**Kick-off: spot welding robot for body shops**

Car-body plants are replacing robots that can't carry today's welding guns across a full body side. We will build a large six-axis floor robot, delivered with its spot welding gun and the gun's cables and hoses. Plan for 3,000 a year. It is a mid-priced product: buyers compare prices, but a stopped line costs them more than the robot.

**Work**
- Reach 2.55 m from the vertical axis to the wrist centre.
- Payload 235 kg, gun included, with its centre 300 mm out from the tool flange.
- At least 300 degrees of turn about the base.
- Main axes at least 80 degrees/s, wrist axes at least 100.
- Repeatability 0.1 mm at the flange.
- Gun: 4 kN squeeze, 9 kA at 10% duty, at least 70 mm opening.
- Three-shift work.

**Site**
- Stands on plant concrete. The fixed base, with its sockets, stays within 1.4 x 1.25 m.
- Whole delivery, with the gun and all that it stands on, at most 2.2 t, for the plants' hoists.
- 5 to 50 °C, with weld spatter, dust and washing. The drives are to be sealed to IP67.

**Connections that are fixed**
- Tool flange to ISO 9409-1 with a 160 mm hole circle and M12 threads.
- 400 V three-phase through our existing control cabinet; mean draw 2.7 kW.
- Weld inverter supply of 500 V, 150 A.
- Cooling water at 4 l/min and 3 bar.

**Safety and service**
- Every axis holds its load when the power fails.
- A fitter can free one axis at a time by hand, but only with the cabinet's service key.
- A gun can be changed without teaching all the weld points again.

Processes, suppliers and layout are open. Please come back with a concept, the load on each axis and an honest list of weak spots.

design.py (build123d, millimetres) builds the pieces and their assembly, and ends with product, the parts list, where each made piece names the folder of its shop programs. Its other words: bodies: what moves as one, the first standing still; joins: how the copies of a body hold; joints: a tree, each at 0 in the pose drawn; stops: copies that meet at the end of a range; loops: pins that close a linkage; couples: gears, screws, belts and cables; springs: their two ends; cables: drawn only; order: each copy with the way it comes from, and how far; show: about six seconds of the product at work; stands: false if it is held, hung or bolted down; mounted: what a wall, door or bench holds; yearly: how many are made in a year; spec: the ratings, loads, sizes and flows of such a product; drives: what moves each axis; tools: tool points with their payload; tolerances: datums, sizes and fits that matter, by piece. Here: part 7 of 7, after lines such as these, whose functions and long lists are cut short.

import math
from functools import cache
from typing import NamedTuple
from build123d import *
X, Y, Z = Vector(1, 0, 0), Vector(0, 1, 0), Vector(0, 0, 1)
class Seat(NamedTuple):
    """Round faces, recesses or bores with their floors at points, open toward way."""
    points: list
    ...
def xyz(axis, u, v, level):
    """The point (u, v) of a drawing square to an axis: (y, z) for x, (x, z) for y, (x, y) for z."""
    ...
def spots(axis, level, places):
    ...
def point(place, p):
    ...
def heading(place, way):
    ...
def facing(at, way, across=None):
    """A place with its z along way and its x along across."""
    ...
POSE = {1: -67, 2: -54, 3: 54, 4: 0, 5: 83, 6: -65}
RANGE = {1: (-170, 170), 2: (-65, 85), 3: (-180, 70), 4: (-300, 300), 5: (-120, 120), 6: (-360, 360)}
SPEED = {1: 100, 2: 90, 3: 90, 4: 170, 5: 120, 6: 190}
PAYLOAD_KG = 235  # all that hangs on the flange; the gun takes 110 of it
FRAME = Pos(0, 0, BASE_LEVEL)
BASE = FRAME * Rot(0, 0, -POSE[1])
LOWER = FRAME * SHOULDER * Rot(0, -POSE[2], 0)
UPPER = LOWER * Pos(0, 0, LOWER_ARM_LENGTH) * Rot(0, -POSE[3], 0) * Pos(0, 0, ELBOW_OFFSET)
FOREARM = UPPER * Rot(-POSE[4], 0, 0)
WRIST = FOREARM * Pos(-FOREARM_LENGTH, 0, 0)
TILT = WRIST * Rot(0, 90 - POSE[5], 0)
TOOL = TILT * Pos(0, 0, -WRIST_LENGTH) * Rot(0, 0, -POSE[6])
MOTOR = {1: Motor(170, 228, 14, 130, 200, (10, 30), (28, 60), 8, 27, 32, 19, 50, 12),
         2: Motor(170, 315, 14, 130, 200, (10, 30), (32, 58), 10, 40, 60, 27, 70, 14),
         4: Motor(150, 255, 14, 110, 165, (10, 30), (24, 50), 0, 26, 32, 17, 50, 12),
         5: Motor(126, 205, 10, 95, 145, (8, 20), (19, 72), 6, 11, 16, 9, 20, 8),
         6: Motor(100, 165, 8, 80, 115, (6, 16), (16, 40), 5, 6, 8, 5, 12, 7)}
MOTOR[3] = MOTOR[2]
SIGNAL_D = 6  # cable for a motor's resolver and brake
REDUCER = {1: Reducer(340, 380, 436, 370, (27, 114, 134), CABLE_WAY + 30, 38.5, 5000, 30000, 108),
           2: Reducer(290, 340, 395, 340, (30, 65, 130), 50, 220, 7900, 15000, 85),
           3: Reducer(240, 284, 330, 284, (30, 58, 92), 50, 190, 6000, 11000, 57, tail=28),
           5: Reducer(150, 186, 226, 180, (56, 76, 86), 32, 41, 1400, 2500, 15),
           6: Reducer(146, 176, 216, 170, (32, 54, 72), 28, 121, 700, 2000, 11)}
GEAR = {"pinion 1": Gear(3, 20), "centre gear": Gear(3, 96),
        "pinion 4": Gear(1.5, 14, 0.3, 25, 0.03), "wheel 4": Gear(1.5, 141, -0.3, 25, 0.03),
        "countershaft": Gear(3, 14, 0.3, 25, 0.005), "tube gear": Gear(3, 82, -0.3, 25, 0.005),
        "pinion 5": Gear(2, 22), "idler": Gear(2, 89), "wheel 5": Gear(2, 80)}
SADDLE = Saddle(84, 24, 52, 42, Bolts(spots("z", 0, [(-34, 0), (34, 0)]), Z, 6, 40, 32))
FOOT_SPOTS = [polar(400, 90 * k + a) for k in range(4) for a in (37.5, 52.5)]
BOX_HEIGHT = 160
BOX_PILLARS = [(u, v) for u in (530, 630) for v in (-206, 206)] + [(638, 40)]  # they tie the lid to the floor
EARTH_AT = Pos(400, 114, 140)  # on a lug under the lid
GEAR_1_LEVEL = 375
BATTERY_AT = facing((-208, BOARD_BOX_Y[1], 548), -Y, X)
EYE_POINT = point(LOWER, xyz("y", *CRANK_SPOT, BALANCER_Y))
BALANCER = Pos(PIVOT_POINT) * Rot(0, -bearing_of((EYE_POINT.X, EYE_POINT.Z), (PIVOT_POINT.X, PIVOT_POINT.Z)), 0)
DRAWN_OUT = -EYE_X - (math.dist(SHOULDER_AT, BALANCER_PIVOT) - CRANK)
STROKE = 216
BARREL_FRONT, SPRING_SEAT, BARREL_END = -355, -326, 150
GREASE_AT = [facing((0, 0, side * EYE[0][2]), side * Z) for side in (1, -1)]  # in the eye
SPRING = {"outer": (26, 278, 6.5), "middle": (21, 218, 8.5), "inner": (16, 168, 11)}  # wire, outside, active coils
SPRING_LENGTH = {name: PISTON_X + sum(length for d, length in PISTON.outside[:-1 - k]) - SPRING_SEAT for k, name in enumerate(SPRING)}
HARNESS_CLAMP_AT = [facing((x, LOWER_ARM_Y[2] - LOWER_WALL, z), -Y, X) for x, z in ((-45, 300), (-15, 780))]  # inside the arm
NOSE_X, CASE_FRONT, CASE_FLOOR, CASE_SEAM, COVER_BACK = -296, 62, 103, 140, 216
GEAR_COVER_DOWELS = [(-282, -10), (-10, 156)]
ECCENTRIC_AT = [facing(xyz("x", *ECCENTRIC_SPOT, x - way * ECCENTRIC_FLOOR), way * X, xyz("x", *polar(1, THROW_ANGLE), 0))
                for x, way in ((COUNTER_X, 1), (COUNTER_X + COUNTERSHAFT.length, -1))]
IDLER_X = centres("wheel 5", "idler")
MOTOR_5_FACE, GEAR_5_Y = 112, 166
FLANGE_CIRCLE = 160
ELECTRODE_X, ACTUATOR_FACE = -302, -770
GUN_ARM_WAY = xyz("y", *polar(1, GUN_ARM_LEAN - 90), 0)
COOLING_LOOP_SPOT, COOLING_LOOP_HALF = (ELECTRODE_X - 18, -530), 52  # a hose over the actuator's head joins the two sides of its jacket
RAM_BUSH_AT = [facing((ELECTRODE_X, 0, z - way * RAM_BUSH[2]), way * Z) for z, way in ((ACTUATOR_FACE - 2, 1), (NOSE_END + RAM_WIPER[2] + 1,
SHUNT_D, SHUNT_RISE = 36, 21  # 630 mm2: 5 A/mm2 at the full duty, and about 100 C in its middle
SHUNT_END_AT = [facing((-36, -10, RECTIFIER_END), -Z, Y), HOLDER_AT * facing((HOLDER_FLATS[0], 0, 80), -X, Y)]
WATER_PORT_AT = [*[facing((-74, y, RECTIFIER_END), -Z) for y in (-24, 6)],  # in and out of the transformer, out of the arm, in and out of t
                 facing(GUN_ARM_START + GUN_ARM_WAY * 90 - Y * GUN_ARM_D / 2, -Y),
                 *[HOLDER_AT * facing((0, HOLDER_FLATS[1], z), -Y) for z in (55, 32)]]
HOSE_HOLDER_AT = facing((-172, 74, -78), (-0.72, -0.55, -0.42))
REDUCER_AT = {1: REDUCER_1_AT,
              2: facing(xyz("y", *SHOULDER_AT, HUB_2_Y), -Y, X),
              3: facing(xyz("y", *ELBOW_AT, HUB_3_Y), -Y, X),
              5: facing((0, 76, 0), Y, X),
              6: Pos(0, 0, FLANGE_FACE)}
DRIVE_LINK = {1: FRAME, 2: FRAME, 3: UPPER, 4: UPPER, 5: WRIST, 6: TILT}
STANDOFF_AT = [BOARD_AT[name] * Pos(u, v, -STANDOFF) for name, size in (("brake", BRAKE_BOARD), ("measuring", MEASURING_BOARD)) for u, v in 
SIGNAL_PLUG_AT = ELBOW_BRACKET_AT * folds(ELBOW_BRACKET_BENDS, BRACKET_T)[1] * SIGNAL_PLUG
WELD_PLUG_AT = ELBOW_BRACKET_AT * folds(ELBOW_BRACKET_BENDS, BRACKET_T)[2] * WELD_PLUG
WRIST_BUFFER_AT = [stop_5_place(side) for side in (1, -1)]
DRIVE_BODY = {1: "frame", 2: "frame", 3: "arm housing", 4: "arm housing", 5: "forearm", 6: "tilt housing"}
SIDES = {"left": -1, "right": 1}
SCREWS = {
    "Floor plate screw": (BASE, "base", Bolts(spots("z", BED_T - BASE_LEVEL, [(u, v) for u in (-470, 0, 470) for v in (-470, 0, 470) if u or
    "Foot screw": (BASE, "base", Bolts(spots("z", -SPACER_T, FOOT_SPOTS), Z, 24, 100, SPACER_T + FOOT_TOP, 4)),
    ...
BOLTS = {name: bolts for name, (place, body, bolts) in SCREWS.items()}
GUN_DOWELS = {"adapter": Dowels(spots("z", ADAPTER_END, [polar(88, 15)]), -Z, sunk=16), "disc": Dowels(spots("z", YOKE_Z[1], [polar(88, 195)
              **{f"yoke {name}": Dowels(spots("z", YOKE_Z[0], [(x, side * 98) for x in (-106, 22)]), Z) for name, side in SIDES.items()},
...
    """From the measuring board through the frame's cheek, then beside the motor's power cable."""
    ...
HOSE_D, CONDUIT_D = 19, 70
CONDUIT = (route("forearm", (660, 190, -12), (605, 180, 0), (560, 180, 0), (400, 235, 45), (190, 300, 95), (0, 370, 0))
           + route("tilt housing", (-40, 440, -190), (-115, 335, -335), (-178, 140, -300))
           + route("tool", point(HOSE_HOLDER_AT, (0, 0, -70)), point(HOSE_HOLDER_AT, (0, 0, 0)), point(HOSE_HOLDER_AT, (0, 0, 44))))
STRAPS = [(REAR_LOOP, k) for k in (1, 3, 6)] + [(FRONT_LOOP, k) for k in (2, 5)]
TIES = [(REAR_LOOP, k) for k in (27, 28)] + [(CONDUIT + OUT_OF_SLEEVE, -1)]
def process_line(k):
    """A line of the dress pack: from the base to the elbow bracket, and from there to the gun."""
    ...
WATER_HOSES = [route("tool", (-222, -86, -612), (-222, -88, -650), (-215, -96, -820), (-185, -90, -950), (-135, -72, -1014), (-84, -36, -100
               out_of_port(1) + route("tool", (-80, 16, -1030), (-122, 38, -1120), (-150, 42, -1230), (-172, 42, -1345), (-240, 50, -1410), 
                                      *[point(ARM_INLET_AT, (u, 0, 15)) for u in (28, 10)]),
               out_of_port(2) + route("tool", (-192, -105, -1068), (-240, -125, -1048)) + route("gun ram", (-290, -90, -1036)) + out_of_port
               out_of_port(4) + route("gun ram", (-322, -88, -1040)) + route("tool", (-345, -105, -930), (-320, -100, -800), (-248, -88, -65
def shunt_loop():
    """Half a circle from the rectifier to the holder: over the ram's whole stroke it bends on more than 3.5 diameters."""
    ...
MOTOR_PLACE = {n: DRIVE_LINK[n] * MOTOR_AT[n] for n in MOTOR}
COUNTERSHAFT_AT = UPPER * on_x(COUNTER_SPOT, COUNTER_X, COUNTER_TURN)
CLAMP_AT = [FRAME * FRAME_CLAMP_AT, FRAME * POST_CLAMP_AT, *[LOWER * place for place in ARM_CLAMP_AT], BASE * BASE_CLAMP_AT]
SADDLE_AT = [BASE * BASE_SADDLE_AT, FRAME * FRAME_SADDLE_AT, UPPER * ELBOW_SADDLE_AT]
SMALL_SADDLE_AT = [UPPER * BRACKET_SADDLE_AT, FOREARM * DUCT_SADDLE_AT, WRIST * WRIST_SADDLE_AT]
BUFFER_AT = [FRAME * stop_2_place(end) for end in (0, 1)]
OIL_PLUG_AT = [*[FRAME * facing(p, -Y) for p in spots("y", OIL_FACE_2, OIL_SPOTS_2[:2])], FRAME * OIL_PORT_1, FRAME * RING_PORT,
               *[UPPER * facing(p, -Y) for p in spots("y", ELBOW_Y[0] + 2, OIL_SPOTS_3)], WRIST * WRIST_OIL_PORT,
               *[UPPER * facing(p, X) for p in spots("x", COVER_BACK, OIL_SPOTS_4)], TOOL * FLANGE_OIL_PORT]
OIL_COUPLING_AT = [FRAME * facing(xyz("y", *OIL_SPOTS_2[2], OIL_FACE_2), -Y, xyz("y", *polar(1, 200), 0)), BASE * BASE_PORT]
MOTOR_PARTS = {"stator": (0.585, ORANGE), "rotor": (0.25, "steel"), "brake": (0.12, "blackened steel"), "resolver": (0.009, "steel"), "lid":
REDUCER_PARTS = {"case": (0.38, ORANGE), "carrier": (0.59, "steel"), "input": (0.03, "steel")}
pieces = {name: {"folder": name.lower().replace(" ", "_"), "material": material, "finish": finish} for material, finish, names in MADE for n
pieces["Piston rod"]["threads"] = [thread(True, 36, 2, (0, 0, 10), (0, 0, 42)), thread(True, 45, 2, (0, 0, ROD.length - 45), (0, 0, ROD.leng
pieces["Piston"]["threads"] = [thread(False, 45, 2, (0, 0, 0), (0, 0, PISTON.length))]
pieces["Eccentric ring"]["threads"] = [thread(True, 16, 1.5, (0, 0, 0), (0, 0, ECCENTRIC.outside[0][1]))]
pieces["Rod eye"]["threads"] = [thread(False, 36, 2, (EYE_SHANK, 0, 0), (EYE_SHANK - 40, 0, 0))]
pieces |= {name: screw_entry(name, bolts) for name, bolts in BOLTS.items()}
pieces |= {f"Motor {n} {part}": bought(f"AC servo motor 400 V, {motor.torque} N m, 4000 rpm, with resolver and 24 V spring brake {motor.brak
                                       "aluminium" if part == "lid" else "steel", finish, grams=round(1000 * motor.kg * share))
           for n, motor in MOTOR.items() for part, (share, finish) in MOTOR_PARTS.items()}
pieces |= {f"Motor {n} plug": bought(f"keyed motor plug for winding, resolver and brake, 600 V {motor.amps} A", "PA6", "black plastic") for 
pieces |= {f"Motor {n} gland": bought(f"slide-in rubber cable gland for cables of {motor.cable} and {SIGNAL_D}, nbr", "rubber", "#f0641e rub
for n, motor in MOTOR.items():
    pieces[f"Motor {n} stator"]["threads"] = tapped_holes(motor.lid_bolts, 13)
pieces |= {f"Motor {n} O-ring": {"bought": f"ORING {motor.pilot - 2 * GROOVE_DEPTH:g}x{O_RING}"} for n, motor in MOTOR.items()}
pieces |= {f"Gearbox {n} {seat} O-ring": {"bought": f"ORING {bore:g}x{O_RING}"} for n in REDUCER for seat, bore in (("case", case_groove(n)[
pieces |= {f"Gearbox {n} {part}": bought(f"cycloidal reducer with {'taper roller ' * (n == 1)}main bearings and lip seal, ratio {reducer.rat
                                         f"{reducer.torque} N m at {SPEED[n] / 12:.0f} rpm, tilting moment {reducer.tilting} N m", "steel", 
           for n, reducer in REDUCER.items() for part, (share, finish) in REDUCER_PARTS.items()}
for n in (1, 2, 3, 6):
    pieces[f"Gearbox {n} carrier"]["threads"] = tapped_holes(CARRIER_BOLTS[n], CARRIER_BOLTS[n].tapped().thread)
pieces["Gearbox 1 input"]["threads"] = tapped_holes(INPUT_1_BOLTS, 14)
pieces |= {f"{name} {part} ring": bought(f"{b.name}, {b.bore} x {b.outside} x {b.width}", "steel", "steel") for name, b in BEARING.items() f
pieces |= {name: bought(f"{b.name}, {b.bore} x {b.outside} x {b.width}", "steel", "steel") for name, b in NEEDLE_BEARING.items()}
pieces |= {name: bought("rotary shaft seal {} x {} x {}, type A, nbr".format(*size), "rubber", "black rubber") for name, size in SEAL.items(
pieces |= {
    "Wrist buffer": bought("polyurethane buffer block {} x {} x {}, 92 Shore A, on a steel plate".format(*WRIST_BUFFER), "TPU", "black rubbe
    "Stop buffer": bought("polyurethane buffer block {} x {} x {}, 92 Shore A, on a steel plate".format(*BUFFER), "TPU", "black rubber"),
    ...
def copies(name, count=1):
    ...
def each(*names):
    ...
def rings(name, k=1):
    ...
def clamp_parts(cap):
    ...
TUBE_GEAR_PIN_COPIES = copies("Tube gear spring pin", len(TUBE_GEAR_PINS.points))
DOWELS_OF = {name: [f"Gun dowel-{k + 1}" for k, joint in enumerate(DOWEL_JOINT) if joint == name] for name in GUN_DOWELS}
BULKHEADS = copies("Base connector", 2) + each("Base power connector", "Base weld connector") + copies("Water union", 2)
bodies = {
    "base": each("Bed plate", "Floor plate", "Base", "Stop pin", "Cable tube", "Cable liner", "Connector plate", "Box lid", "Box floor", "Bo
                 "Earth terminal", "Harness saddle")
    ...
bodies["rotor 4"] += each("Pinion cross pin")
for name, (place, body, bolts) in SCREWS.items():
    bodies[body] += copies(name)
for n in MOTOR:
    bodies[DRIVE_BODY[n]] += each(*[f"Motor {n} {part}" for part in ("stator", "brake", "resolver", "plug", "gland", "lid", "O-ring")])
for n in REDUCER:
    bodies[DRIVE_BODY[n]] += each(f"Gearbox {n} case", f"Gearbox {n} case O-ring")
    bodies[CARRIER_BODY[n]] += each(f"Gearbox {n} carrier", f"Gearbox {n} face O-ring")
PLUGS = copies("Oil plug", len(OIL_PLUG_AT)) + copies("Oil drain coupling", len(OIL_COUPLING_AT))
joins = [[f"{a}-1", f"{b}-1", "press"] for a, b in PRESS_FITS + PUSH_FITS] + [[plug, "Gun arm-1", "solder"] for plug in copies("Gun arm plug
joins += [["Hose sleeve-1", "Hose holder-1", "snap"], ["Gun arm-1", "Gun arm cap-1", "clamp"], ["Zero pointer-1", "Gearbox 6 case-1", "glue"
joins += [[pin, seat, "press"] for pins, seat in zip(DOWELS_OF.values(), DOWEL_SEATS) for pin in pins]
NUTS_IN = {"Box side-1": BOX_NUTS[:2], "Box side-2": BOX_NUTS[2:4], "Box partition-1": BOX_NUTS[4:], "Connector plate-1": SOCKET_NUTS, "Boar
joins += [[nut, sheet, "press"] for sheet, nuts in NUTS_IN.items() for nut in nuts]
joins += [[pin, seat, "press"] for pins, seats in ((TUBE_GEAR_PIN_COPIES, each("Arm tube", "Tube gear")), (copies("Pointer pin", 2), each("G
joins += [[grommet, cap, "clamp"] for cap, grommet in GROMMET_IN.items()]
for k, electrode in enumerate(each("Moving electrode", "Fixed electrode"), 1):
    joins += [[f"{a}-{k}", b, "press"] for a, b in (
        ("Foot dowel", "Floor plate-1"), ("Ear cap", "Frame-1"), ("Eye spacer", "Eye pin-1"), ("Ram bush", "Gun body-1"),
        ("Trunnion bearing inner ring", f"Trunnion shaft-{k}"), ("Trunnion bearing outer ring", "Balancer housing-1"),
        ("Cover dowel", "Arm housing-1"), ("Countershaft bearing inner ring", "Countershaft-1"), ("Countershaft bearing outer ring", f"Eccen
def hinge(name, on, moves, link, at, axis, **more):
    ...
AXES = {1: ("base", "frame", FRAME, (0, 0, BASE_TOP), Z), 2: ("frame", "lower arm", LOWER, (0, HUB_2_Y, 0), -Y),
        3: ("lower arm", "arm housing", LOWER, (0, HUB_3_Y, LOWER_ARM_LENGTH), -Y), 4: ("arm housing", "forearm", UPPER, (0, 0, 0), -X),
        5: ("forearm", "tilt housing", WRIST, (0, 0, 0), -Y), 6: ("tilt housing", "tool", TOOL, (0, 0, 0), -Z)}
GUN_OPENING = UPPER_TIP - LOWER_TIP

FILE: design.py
joints = [
    *[hinge(f"axis {n}", *axis, range=[end - POSE[n] for end in RANGE[n]]) for n, axis in AXES.items()],
    hinge("gun", "tool", "gun ram", TOOL, (ELECTRODE_X, 0, ACTUATOR_FACE), -Z, type="slide", range=[-20, GUN_OPENING]),
    hinge("balancer swing", "frame", "balancer", BALANCER, (0, 0, 0), -Y, range=[-36, 3]),
    hinge("balancer stroke", "balancer", "balancer rod", BALANCER, (BARREL_FRONT, 0, 0), -X, type="slide", range=[-DRAWN_OUT - 1, STROKE - DRAWN_OUT]),
    *[hinge(f"rotor {n}", DRIVE_BODY[n], f"rotor {n}", MOTOR_PLACE[n], (0, 0, 0), Z) for n in MOTOR],
    hinge("centre gear", "frame", "centre gear", FRAME, (0, 0, GEAR_1_LEVEL), Z),
    hinge("countershaft", "arm housing", "countershaft", COUNTERSHAFT_AT, (0, 0, 0), -Z),
    hinge("wheel 5", "forearm", "wheel 5", WRIST, (0, GEAR_5_Y, 0), -Y),
    hinge("idler", "forearm", "idler", WRIST, (IDLER_X, GEAR_5_Y, 0), -Y),
]


def spur_stage(follows, drive, follower, driver, between):
    return {"follows": follows, "drive": drive, "ratio": -GEAR[driver].teeth / GEAR[follower].teeth, "between": each(*between)}


couples = [
    *[{"follows": follows, "drive": f"axis {n}", "ratio": way * REDUCER[n].ratio, "between": each(f"Gearbox {n} input", f"Gearbox {n} carrier"), "unit": True}
      for n, follows, way in ((1, "centre gear", 1), (2, "rotor 2", 1), (3, "rotor 3", -1), (5, "wheel 5", 1), (6, "rotor 6", -1))],
    spur_stage("rotor 1", "centre gear", "pinion 1", "centre gear", ("Axis 1 pinion", "Centre gear")),
    spur_stage("countershaft", "axis 4", "countershaft", "tube gear", ("Countershaft", "Tube gear")),
    spur_stage("rotor 4", "countershaft", "pinion 4", "wheel 4", ("Axis 4 pinion", "Axis 4 wheel")),
    spur_stage("idler", "wheel 5", "idler", "wheel 5", ("Idler gear", "Axis 5 wheel")),
    spur_stage("rotor 5", "idler", "pinion 5", "idler", ("Axis 5 pinion", "Idler gear")),
]


def gear_ratio(joint):
    """Turns of a joint for one turn of the axis that it drives."""
    return next((abs(c["ratio"]) * gear_ratio(c["drive"]) for c in couples if c["follows"] == joint), 1)


# The overload speeds each axis up in about half a second.
EFFICIENCY, OVERLOAD = 0.88, 2.3
PEAK_LIMIT = {2: 16000}  # held by the controller, so that gearbox 1 is tilted less
RATED = {n: min(MOTOR[n].torque * gear_ratio(f"rotor {n}") * EFFICIENCY, REDUCER[n].torque if n in REDUCER else math.inf) for n in AXES}
drives = [{"joint": f"axis {n}", "by": each(f"Motor {n} stator", f"Motor {n} rotor"), "rated": round(RATED[n], -1), "peak": round(min(OVERLOAD * RATED[n], PEAK_LIMIT.get(n, math.inf)), -1),
           "speed": SPEED[n], "brake": True} for n in AXES]
drives.append({"joint": "gun", "by": each("Gun actuator case", "Gun actuator ram"), "rated": 4500, "peak": 6000, "speed": 200, "brake": True})


def cable(d, finish, stops):
    return {"d": d, "finish": finish, "through": [[body, p, way] for (body, p), way in zip(stops, tangents(stops))]}


def band(stops, k, width):
    return [(stops[k][0], stops[k][1] + tangents(stops)[k] * way * width / 2) for way in (-1, 1)]


def from_cabinet(slot, board, plug, last):
    risen = strand(HARNESS_RISER, SLOTS[slot], heading(BASE, Y))
    return at_connector("signals", SLOTS[slot]) + risen + strand(THROUGH_CHEEK, CHEEK_SLOTS[slot], X)[::-1] + route("frame", last) + at_board(board, plug)[::-1]


# Supply rails. All come from the controller cabinet, whose two-channel stop circuit opens the drives' contactors and drops the brakes.
# The cabinet holds their fuses
#   Drives 1 to 6, 400 V three-phase: base power connector, one cable to each motor. At 1.4 N m/A the axes' peaks ask 44, 59, 59, 43, 18 and 10 A.
#     Drive, cable and plug carry 70 A at the peak for motors 2 and 3 (4 x 6 mm2), 50 A for 1 and 4 (4 x 4), 20 A for 5 (4 x 1.5), 12 A for 6 (4 x 1).
#   Earth: base power connector to the base's earth screw (16 mm2). Each motor cable's fourth core earths its motor and the link that it is screwed to,
#     the third weld cable the gun. The lower arm and the covers meet sheathed cables only.
#   Brakes, 24 V 6 A: base connector 2 to the brake release board, then through the measuring board to a pair in each motor's signal cable (0.8 A each).
#     A suppressor in series with each coil's diode ends its current in 0.06 s, so that the brake closes without delay.
#     The buttons' rail is dead until the cabinet's service key arms it. The stop circuit reads that rail and the coils back, and tests both before each start.
#   Measuring, 24 V 0.3 A and RS-485: base connector 2 to the measuring board; three pairs in each signal cable to its resolver.
#   Turn counters, 3.6 V: fused backup battery to the measuring board, behind a diode that keeps it from being charged.
#     It feeds the processor and the resolvers' exciter; when the 24 V fail, they read the six resolvers in short bursts.
#   Welding, 500 V 150 A from the weld inverter: base weld connector, two cables by the weld connector to the gun's transformer.
#     Its secondary, 10 kA at 10% duty: rectifier, shunt, holder, moving electrode, work, fixed electrode, socket, arm, cap, bus bar, rectifier:
#     all copper, with bare bolted faces. The gun's body is earthed by its own cable and insulated from the tool flange.
#   Gun actuator, 400 V 3 A from a seventh drive, with its resolver and brake: base connector 1, signal connector, gun signal box.
#   Cooling water, 4 l/min at 3 bar: water union, water coupling, manifold, and back the same way.
BLACK_SHEATH, ORANGE_SHEATH = "#38383c rubber", "#f0641e rubber"
SHEATH = {n: ORANGE_SHEATH if n < 3 else BLACK_SHEATH for n in MOTOR}
cables = [
    *[cable(POWER_D[n], SHEATH[n], at_connector("motors", [2 * u for u in SLOTS[POWER_SLOT[n]]]) + to_motor(n, 0)) for n in AXES],
    *[cable(SIGNAL_D, SHEATH[n], signal_line(n)) for n in AXES],
    cable(SIGNAL_D, BLACK_SHEATH, from_cabinet(5, "measuring", SERIAL_PLUG, (-221, -88, 438))),
    cable(SIGNAL_D, BLACK_SHEATH, from_cabinet(7, "brake", BRAKE_SUPPLY_PLUG, (-268, -90, 488))),
    cable(SIGNAL_D, BLACK_SHEATH, at_board("brake", BRAKE_PLUG) + route("frame", (-337, -84, 446)) + at_board("measuring", BRAKE_INLET)[::-1]),
    cable(4, BLACK_SHEATH, route("frame", point(BATTERY_AT, (30, -20, 10)), (-178, -95, 505), (-182, -88, 440), (-208, -88, 410)) + at_board("measuring", BATTERY_PLUG)[::-1]),
    *[cable(HOSE_D, BLACK_SHEATH, stops) for k in range(4) for stops in process_line(k)],
    *[cable(HOSE_D, ORANGE_SHEATH, sum(process_line(k), [])) for k in (4, 5)],
    cable(CONDUIT_D, BLACK_SHEATH, CONDUIT[1:]),
    *[cable(3 * HOSE_D + 4, "black fabric", band(stops, k, 28)) for stops, k in STRAPS],
    *[cable(3 * HOSE_D + 2, "white plastic", band(stops, k, 8)) for stops, k in TIES],
    cable(SADDLE.bore - 2, "black fabric", band(UP_THE_ARM, -1, 24)),
    cable(10, BLACK_SHEATH, route("tool", (-97, -112, -782), (-120, -112, -780), (-215, -112, -720), (-285, -85, -655), (-302, -48, -648), (-302, -34, -648))),  # actuator lead
    cable(12, BLACK_SHEATH, route("tool", *[xyz("y", *COOLING_LOOP_SPOT, side * COOLING_LOOP_HALF) + Z * up
                                            for side, up in ((-1, 24), (-1, 100), (-1, 170), (-0.7, 218), (0, 236), (0.7, 218), (1, 170), (1, 100), (1, 24))])),
    cable(SHUNT_D, BLACK_SHEATH, shunt_loop()),  # sleeved shunt to the moving electrode
    *[cable(10, "#1f5a48 rubber", stops) for stops in WATER_HOSES],
    cable(7, "#9bb52a rubber", at_connector("motors", (0, 34)) + route("base", (520, 128, 128), *[point(EARTH_AT, (u, 0, 4)) for u in (50, 23.5)])),  # earth
]


def put(names, link, way, travel):
    return {"put": each(names) if isinstance(names, str) else names, "from": heading(link, way), "travel": travel}


def screw_in(*names):
    return [put(name, SCREWS[name][0], BOLTS[name].way, BOLTS[name].length + 5) for name in names]


def screw_in_from_side(name):
    """Screws under an overhang: each comes in level, toward the middle of its ring, and then down its hole."""
    link, body, bolts = SCREWS[name]
    outward = [(p - bolts.way * p.dot(bolts.way)).normalized() for p in bolts.points]
    return [{"put": [copy], "path": [heading(link, bolts.way * (bolts.length + 5)), heading(link, way * 250)]} for copy, way in zip(copies(name), outward)]


def unit(name, first, steps, link, way, travel):
    """A group that is built aside on its first piece, and the step that brings it in."""
    return [{"group": name, "steps": [{"put": each(first) if isinstance(first, str) else first}, *steps]}, put(["@" + name], link, way, travel)]


def fit_gearbox(n, link, way, travel, *steps):
    place = DRIVE_LINK[n] * REDUCER_AT[n]
    o_rings = [put(f"Gearbox {n} case O-ring", link, -way, 240), put(f"Gearbox {n} face O-ring", place, -Z, 10)]
    return unit(f"gearbox {n}", each(*[f"Gearbox {n} {part}" for part in REDUCER_PARTS]), [*o_rings, *steps], link, way, travel)


def fit_plugs(*numbers):
    places = OIL_PLUG_AT + OIL_COUPLING_AT
    return [put([copy], places[k - 1], Z, 20) for k in numbers for copy in (f"Plug sealing ring-{k}", PLUGS[k - 1])]


def fit_sheet(sheet, link, nut_side, way, travel=20):
    """A sheet that gets its nuts on the press before it is fitted."""
    return unit(sheet.lower().replace("-", " "), [sheet], [put(NUTS_IN[sheet], link, nut_side, 10)], link, way, travel)

def fit_motor(n, travel, *steps):
    # A pinion is drawn on by the thread in the shaft's end, so that the motor's bearings take no force
    place = MOTOR_PLACE[n]
    pinion = [put(f"Axis {n} pinion", place, -Z, 80)] if f"Axis {n} pinion" in pieces else []
    parts = each(*[f"Motor {n} {part}" for part in MOTOR_PARTS if part != "lid"])
    return [*unit(f"motor {n}", parts, [put(f"Motor {n} O-ring", place, -Z, 90), *pinion, *steps], place, Z, travel), put(f"Motor {n} screw", place, Z, MOTOR[n].length + 40),
            {"put": each(f"Motor {n} plug"), "path": [heading(place, -Y * MOTOR[n].side / 16), heading(place, Z * 100)]},
            put(f"Motor {n} gland", place, Z, 80), put(f"Motor {n} lid", place, Z, 80), *screw_in(f"Motor {n} lid screw")]


def fit_eccentric(k):
    place = UPPER * ECCENTRIC_AT[k - 1]
    steps = [put([f"Countershaft bearing outer ring-{k}"], place, Z, 20), put([f"Eccentric O-ring-{k}"], place, -Z, 30)]
    return [*unit(f"eccentric {k}", [f"Eccentric ring-{k}"], steps, place, Z, 100), put([f"Eccentric lock nut-{k}"], place, -Z, 20)]


def fit_clamps(name, places, numbers, travel=60):
    """Each clamp's base, the slit grommet that lies round the lines, and its cap."""
    return [put([copy], places[k - 1], Z, travel) for k in numbers for copy in clamp_parts(f"{name}-{k}")]


def fit_harness_clamp(k, slide):
    """It is closed round the harness outside the arm, and goes in by the nearer opening."""
    first, *steps = fit_clamps("Harness clamp", [LOWER * place for place in HARNESS_CLAMP_AT], [k])
    return [{"group": f"harness clamp {k}", "steps": [{"put": first["put"]}, *steps]}, {"put": [f"@harness clamp {k}"], "path": [heading(LOWER, Z * slide), heading(LOWER, Y * 90)]}]


def fit_trunnion_shaft(k):
    """It gets its bearing's inner ring on the press, and takes it through the ear."""
    return unit(f"trunnion shaft {k}", [f"Trunnion shaft-{k}"], [put([f"Trunnion bearing inner ring-{k}"], BOTH_SIDES[k - 1], -Z, 30)], BOTH_SIDES[k - 1], Z, 90)


def one_by_one(name, places, numbers, travel):
    return [put([f"{name}-{k}"], places[k - 1], Z, travel) for k in numbers]


def drive_in(*names):
    return [put(DOWELS_OF[name], TOOL, GUN_DOWELS[name].way, 40) for name in names]


BOTH_SIDES = [facing((0, 0, 0), side * Y) for side in SIDES.values()]
box_floor = [put(["Box gasket-1"], BASE, Z, 10), put(copies("Box pillar", len(BOX_PILLARS)), BASE, Z, 10), *screw_in("Pillar foot screw")]
base = [put("Stop pin", BASE, Z, 60), *fit_plugs(12), {"put": each("Cable entry seal"), "path": [heading(BASE, -X * 130), heading(BASE, -Z * 140)]},
        *unit("box floor", "Box floor", box_floor, BASE, -Z, 170), *screw_in("Box floor screw"),
        *fit_clamps("Hose clamp", CLAMP_AT, [5], 150), *fit_clamps("Harness saddle", SADDLE_AT, [1], 150), *screw_in("Base clamp screw", "Base saddle screw")]
turntable = [
    *fit_gearbox(1, FRAME, -Z, 150, put("Cable tube", FRAME, -Z, 220), put("Centre gear", FRAME, Z, 70), *screw_in("Centre gear screw")),
    *screw_in("Gearbox 1 case screw"),
    *unit("base", "Base", base, BASE, -Z, 120),
    *screw_in("Gearbox 1 carrier screw"), put("Cable tube seal", FRAME, Z, 30), put("Cable liner", FRAME, Z, 230)]
# A press holds the piston down on the springs until the eye is on. From then until the balancer is pinned to the robot, two service screws in the cover hold it;
# the lid goes on last. The springs are drawn at their fitted length throughout
balancer = [
    put("Guide ring", BALANCER, -X, 30), *one_by_one("Thrust washer", BOTH_SIDES, (1, 2), 30), *one_by_one("Trunnion bearing outer ring", BOTH_SIDES, (1, 2), 30),
    *[put(f"{name.title()} spring", BALANCER, X, 500) for name in SPRING],
    *unit("piston", "Piston rod", [put("Rod bush", BALANCER, X, 30), put("Piston", BALANCER, X, 55)], BALANCER, X, 670),
    *unit("eye", "Rod eye", [put(rings("Eye bearing"), BALANCER, -Y, 50), put("Eye inner seal", BALANCER, -Y, 15), put("Eye outer seal", BALANCER, Y, 15),
                             *one_by_one("Grease screw", [BALANCER * place for place in GREASE_AT], (1, 2), 12)], BALANCER, -X, 50),
    *one_by_one("Rod lock screw", BOTH_SIDES, (1, 2), 15), *one_by_one("Eye spacer", BOTH_SIDES, (1, 2), 20),
    put("Balancer cover", BALANCER, X, 30), *screw_in("Balancer cover screw")]
# Both gear covers close metal to metal on a film of anaerobic flange sealant, which is no piece
upper_arm = [
    *fit_gearbox(3, UPPER, Y, 130), *screw_in("Gearbox 3 case screw"), *fit_plugs(5, 6),
    put("Elbow stop post", UPPER, Y, 75), put("Elbow stop buffer", UPPER, Y, 75), *fit_clamps("Harness saddle", SADDLE_AT, [3]), *screw_in("Elbow saddle screw"),
    put(rings("Tube front bearing"), UPPER, -X, 60), put("Arm tube seal", UPPER, -X, 20),
    *unit("arm tube", "Arm tube", [put("Cable sleeve", UPPER, X, 40), put("Pilot ring", UPPER, -X, 20), put("Edge grommet", UPPER, -Y, 30)], UPPER, -X, 530),
    *fit_eccentric(1), put(rings("Tube rear bearing"), UPPER, X, 150),
    put("Tube shim", UPPER, X, 120), put("Tube gear", UPPER, X, 120), put(TUBE_GEAR_PIN_COPIES, UPPER, X, 70), *screw_in("Tube gear screw"),
    *unit("countershaft", "Countershaft", [put("Countershaft key", COUNTERSHAFT_AT, X, 10), put("Axis 4 wheel", UPPER, X, 50), put("Countershaft shim", UPPER, X, 20),
                                           *[put([f"Countershaft bearing inner ring-{k}"], UPPER, way, 20) for k, way in ((2, X), (1, -X))]], UPPER, X, 140),
    *fit_motor(4, 160, put("Pinion cross pin", UPPER * PINION_4_AT, X, 45)),
    put(copies("Cover dowel", 2), UPPER, X, 20), *unit("gear cover", "Gear cover", [*fit_eccentric(2), put("Pinion bearing", UPPER, -X, 80)], UPPER, X, 90),
    *screw_in("Gear cover screw"), *fit_plugs(8, 9),
    put("Cable bracket", UPPER, -Y, 20), *screw_in("Cable bracket screw"), *fit_clamps("Wrist harness saddle", SMALL_SADDLE_AT, [1]), *screw_in("Bracket saddle screw"),
    put("Sleeve seal", UPPER, X, 30), put("Cable guide", UPPER, X, 30), *screw_in("Cable guide screw"), *fit_motor(3, 70)]
tilt_unit = [*fit_motor(6, 220), put("Gearbox 6 dowel", TILT, -Z, 20), *fit_gearbox(6, TILT, -Z, 40, put(copies("Pointer pin", 2), TILT, -Y, 15)),
             *screw_in("Gearbox 6 case screw"), put("Tilt cap gasket", TILT, Z, 20), put("Tilt cap", TILT, Z, 40), *screw_in("Tilt cap screw")]
wrist = [
    *one_by_one("Wrist buffer", [WRIST * place for place in WRIST_BUFFER_AT], (1, 2), 20), *screw_in("Upper buffer screw", "Lower buffer screw"),
    put("Wrist dowel", WRIST, X, 20), *unit("tilt housing", "Tilt housing", tilt_unit, WRIST, -X, 280),
    *unit("wrist trunnion", "Wrist trunnion", [put(rings("Wrist support bearing"), WRIST, Y, 60)], WRIST, -Y, 70),
    *fit_gearbox(5, WRIST, Y, 70), *screw_in("Gearbox 5 case screw", "Gearbox 5 carrier screw"),
    put("Idler axle", WRIST, Y, 30), *fit_motor(5, 320), put("Axis 5 wheel", WRIST, Y, 30), put("Wheel circlip", WRIST, Y, 10),
    *unit("idler", "Idler gear", [put(rings("Idler bearing"), WRIST, Y, 30)], WRIST, Y, 30), put("Idler circlip", WRIST, Y, 10),
    put("Wrist gear cover", WRIST, Y, 70), *screw_in("Wrist gear cover screw"), *fit_plugs(7),
    put("Tool flange", TOOL, -Z, 20), *screw_in("Gearbox 6 carrier screw"), *fit_plugs(10), put("Zero pointer", TILT, -Y, 20)]
yoke = [
    *[step for k, name in enumerate(SIDES, 1) for step in unit(f"{name} hanger", [f"Gun hanger-{k}"], drive_in(f"yoke {name}"), TOOL, -Z, 20)], *screw_in("Gun leg screw"),
    *drive_in("disc"), put(copies("Screw bush", len(BUSH_SEATS)), TOOL, -Z, 45), put("Hose holder", TOOL, Z, 20), *screw_in("Hose holder screw"), put("Hose sleeve", TOOL * HOSE_HOLDER_AT, Z, 60)]
gun = [
    *one_by_one("Ram bush", [TOOL * place for place in RAM_BUSH_AT], (1, 2), 60), put("Ram wiper", TOOL, -Z, 70), put("Gun lifting eye", TOOL, -X, 25),
    *unit("gun arm", "Gun arm", [put(["Gun arm plug-1"], TOOL, -X, 20), put(["Gun arm plug-2"], TOOL, -GUN_ARM_WAY, 20), put("Electrode socket", TOOL, Z, 60),
                                 put("Lower feed tube", TOOL, Z, 60), put("Fixed electrode", TOOL, Z, 80), put(["Electrode cap-2"], TOOL, Z, 20)], TOOL, GUN_ARM_WAY, 80),
    *drive_in("arm", "plate left", "plate right"), put("Gun arm cap", TOOL, Y, 80), *screw_in("Gun arm screw"),
    put(each("Gun actuator case", "Gun actuator ram"), TOOL, Z, 340), *reversed(screw_in_from_side("Actuator screw")),
    *unit("holder", "Electrode holder", [put("Insulating bush", TOOL, Z, 55), put("Upper feed tube", TOOL, -Z, 55), put("Moving electrode", TOOL, -Z, 190),
                                         put(["Electrode cap-1"], TOOL, -Z, 15)], TOOL, -Z, 52), put("Holder pin", TOOL, -X, 60),
    put(["Gun plate-1"], TOOL, -Y, 20), *screw_in("Gun plate left screw"), put("Weld transformer", TOOL, Y, 160), *screw_in("Transformer left screw"),
    put(["Gun plate-2"], TOOL, Y, 20), *screw_in("Gun plate right screw", "Transformer right screw"),
    put("Bus bar", TOOL, Y, 20), *one_by_one("Shunt end", [TOOL * place for place in SHUNT_END_AT], (1, 2), 20),
    *screw_in("Gun arm pole screw", "Bus bar screw", "Rectifier shunt screw", "Holder shunt screw"),
    *one_by_one("Water fitting", [TOOL * place for place in WATER_PORT_AT], range(1, 6), 15), put("Water elbow", TOOL, -X, 15),
    put("Gun signal box", TOOL, -Y, 20), put("Water manifold", TOOL, -Y, 20), *screw_in("Signal box screw", "Manifold screw")]
order = [
    {"put": ["Bed plate-1"]}, put("Floor plate", BASE, Z, 30), *screw_in("Floor plate screw"), put(copies("Foot dowel", 2), BASE, Z, 30), put(copies("Foot spacer", len(FOOT_SPOTS)), BASE, Z, 50),
    *unit("turntable", "Frame", turntable, BASE, Z, 60), *screw_in_from_side("Foot screw"),
    *fit_sheet("Box side-1", BASE, -X, -Y), *fit_sheet("Box side-2", BASE, -X, Y), *screw_in("Box left screw", "Box right screw"),
    *fit_sheet("Connector plate-1", BASE, -X, X), *screw_in("Connector plate screw"),
    put(BULKHEADS, BASE, X, 50), *screw_in("Socket screw", "Weld socket screw", "Power socket screw"), put(copies("Water union nut", 2), BASE, -X, 45),
    *fit_sheet("Box partition-1", BASE, -X, Z, BOX_HEIGHT), *screw_in("Partition screw"),
    put("Earth terminal", BASE, Z, 30), *screw_in("Earth screw"), put(["Box gasket-2"], BASE, Z, 20), put("Box lid", BASE, Z, 20), *screw_in("Box lid screw", "Pillar top screw"),
    *fit_plugs(1, 2, 3, 4, 11), put("Cable grommet", FRAME, Y, 120), *one_by_one("Stop buffer", BUFFER_AT, (1, 2), 20), *screw_in("Rear buffer screw", "Front buffer screw"),
    put(copies("Saddle standoff", 2), FRAME, X, 20), *fit_clamps("Harness saddle", SADDLE_AT, [2]), *screw_in("Frame saddle screw"),
    *fit_motor(1, 80), *fit_gearbox(2, FRAME, Y, 230), *screw_in("Gearbox 2 case screw"), *fit_motor(2, 70),
    put("Lower arm", FRAME, Y, 60), *screw_in("Gearbox 2 carrier screw"),
    *fit_harness_clamp(1, -140), *fit_harness_clamp(2, 140), *screw_in("Harness clamp screw"),
    *unit("balancer", "Balancer housing", balancer, BALANCER, X, 300), put("Eye pin", FRAME, Y, 150),
    *fit_trunnion_shaft(1), *fit_trunnion_shaft(2), *screw_in("Eye pin screw", "Trunnion left screw", "Trunnion right screw"), *one_by_one("Ear cap", BOTH_SIDES, (1, 2), 15),
    *unit("balancer lid", "Balancer lid", [put("Guide rod", BALANCER, -X, 30)], BALANCER, X, 310), *screw_in("Balancer lid screw"),
    *unit("upper arm", "Arm housing", upper_arm, FRAME, -Y, 60), *screw_in("Gearbox 3 carrier screw"),
    *unit("wrist", "Wrist housing", wrist, WRIST, -X, 30), *screw_in_from_side("Wrist screw"),
    put(copies("Standoff", len(STANDOFF_AT)), FRAME, -Y, 80), put("Backup battery", FRAME, -Y, 80), *screw_in("Battery screw"),
    put(each("Brake release board", "Measuring board"), FRAME, -Y, 40), *screw_in("Board screw"),
    put("Board cover gasket", FRAME, -Y, 20), *fit_sheet("Board cover-1", FRAME, Y, -Y), *screw_in("Board cover screw"),
    put("Button membrane", FRAME, -Y, 20), put("Button guard", FRAME, -Y, 20), *screw_in("Button guard screw"),
    *fit_clamps("Wrist harness saddle", SMALL_SADDLE_AT, (2, 3)), *screw_in("Duct saddle screw", "Wrist saddle screw"),
    put("Cable duct", WRIST, -Y, 50), put("Wrist side cover", WRIST, -Y, 30), *screw_in("Duct screw", "Side cover screw"),
    *unit("adapter", "Gun adapter", [put("Adapter dowel", TOOL, Z, 20), *drive_in("adapter")], TOOL, -Z, 20), *screw_in("Adapter screw"), put("Insulating disc", TOOL, -Z, 20),
    *unit("yoke", "Gun yoke", yoke, TOOL, -Z, 20), *screw_in("Yoke screw"),
    *unit("gun", "Gun body", gun, TOOL, -Z, 250), *drive_in("leg left", "leg right"), *screw_in("Gun leg left screw", "Gun leg right screw"),
    *unit("frame bracket", "Frame bracket", [*fit_clamps("Hose clamp", CLAMP_AT, [1]), *screw_in("Frame clamp screw")], FRAME, -Y, 30), *screw_in("Frame bracket screw"),
    *unit("hose post", "Hose post", [*fit_clamps("Hose clamp", CLAMP_AT, [2]), *screw_in("Post clamp screw")], FRAME, Y, 30), *screw_in("Hose post screw"),
    *fit_clamps("Hose clamp", CLAMP_AT, (3, 4)), *screw_in("Arm clamp screw"), put("Hose support", FOREARM, Y, 20), *screw_in("Hose support screw"),
    put("Elbow bracket", UPPER, -Z, 60), *screw_in("Elbow bracket screw"),
    put("Weld connector", UPPER * WELD_PLUG_AT, Z, 20), put("Signal connector", UPPER * SIGNAL_PLUG_AT, Z, 20), *screw_in("Weld plug screw", "Weld grip screw", "Signal plug screw"),
    put("Water coupling", UPPER, -Z, 20), *screw_in("Water coupling screw"),
]


FITTING_BORES = {"Base": BASE_CUTS, "Frame": FRAME_CUTS, "Lower arm": LOWER_ARM_CUTS, "Balancer housing": BALANCER_HOUSING_CUTS, "Arm housing": ARM_HOUSING_CUTS,
                 "Gear cover": GEAR_COVER_CUTS, "Wrist housing": WRIST_HOUSING_CUTS, "Tilt housing": TILT_HOUSING_CUTS}
tolerances = {name: {"general": "ISO 2768-mK",
                     "features": [{"at": Vector(seat.points[0]) + seat.way * seat.height / 2, "d": seat.d, "size": "H7", "ra": 1.6,
                                   "position": 0.15 if seat.d > MOTOR[4].pilot or seat.height > seat.d or name in ("Frame", "Lower arm") else 0.07 if seat.d == MOTOR[4].pilot else 0.05}
                                  for seat in cuts if isinstance(seat, Seat) and 0 < seat.lead < seat.height]} for name, cuts in FITTING_BORES.items()}
for name in ("Arm housing", "Gear cover"):
    tolerances[name]["features"] += [{"at": p - holes.way * holes.depth / 2, "d": holes.d, "position": 0.06}
                                     for holes in FITTING_BORES[name] if holes[0] == spots("x", CASE_SEAM, GEAR_COVER_DOWELS) for p in holes.points]
tolerances["together"] = [["Gun hanger", "Gun plate"]]  # their dowel holes are reamed through both, with the gun aligned


def go_to(angles, seconds):
    return {"move": {f"axis {n}": angle - POSE[n] for n, angle in zip(AXES, angles)}, "seconds": seconds}


WELD_SPOT = [{"move": {"gun": GUN_OPENING}, "seconds": 0.35}, {"move": {"gun": 0}, "seconds": 0.35}]
ROBOT_KG, FLOOR_PLATES_KG, GUN_KG = 1310, 430, 110  # the gun with its dress pack is an estimate

product = {
    "name": "Six-axis industrial robot arm with spot welding gun",
    "yearly": 3000,
    "pieces": pieces,
    "bodies": bodies,
    "joins": joins,
    "joints": joints,
    "loops": [{"between": ["balancer rod", "lower arm"], "at": EYE_POINT, "axis": Y}],
    "couples": couples,
    "stops": [{"joint": "gun", "at": GUN_OPENING, "between": copies("Electrode cap", 2)}],
    "springs": [{"copy": f"{name.title()} spring-1", "from": ["balancer", point(BALANCER, (SPRING_SEAT, 0, 0))],
                 "to": ["balancer rod", point(BALANCER, (SPRING_SEAT + length, 0, 0))]} for name, length in SPRING_LENGTH.items()],
    "drives": drives,
    "tools": [{"on": "Tool flange-1", "at": TOOL.position, "payload_kg": PAYLOAD_KG}],
    "cables": cables,
    "order": order,
    "tolerances": tolerances,
    "show": [go_to((-100, 10, 5, 0, 70, 0), 1.3), *WELD_SPOT, go_to((-55, 30, -15, 50, 55, 70), 1.1), *WELD_SPOT,
             go_to((-25, 5, -10, -35, 40, -20), 1.1), *WELD_SPOT, go_to(POSE.values(), 1.4)],
    "stands": False,
    "mounted": ["Bed plate-1"],  # anchored in the concrete from its underside; the anchors are not drawn
    "spec": {"grams": 1000 * (ROBOT_KG + FLOOR_PLATES_KG + GUN_KG), "volts": 400, "watts": 2700, "celsius": [5, 50], "mates": [["Tool flange-1", f"PCD {FLANGE_CIRCLE}"]]},
}
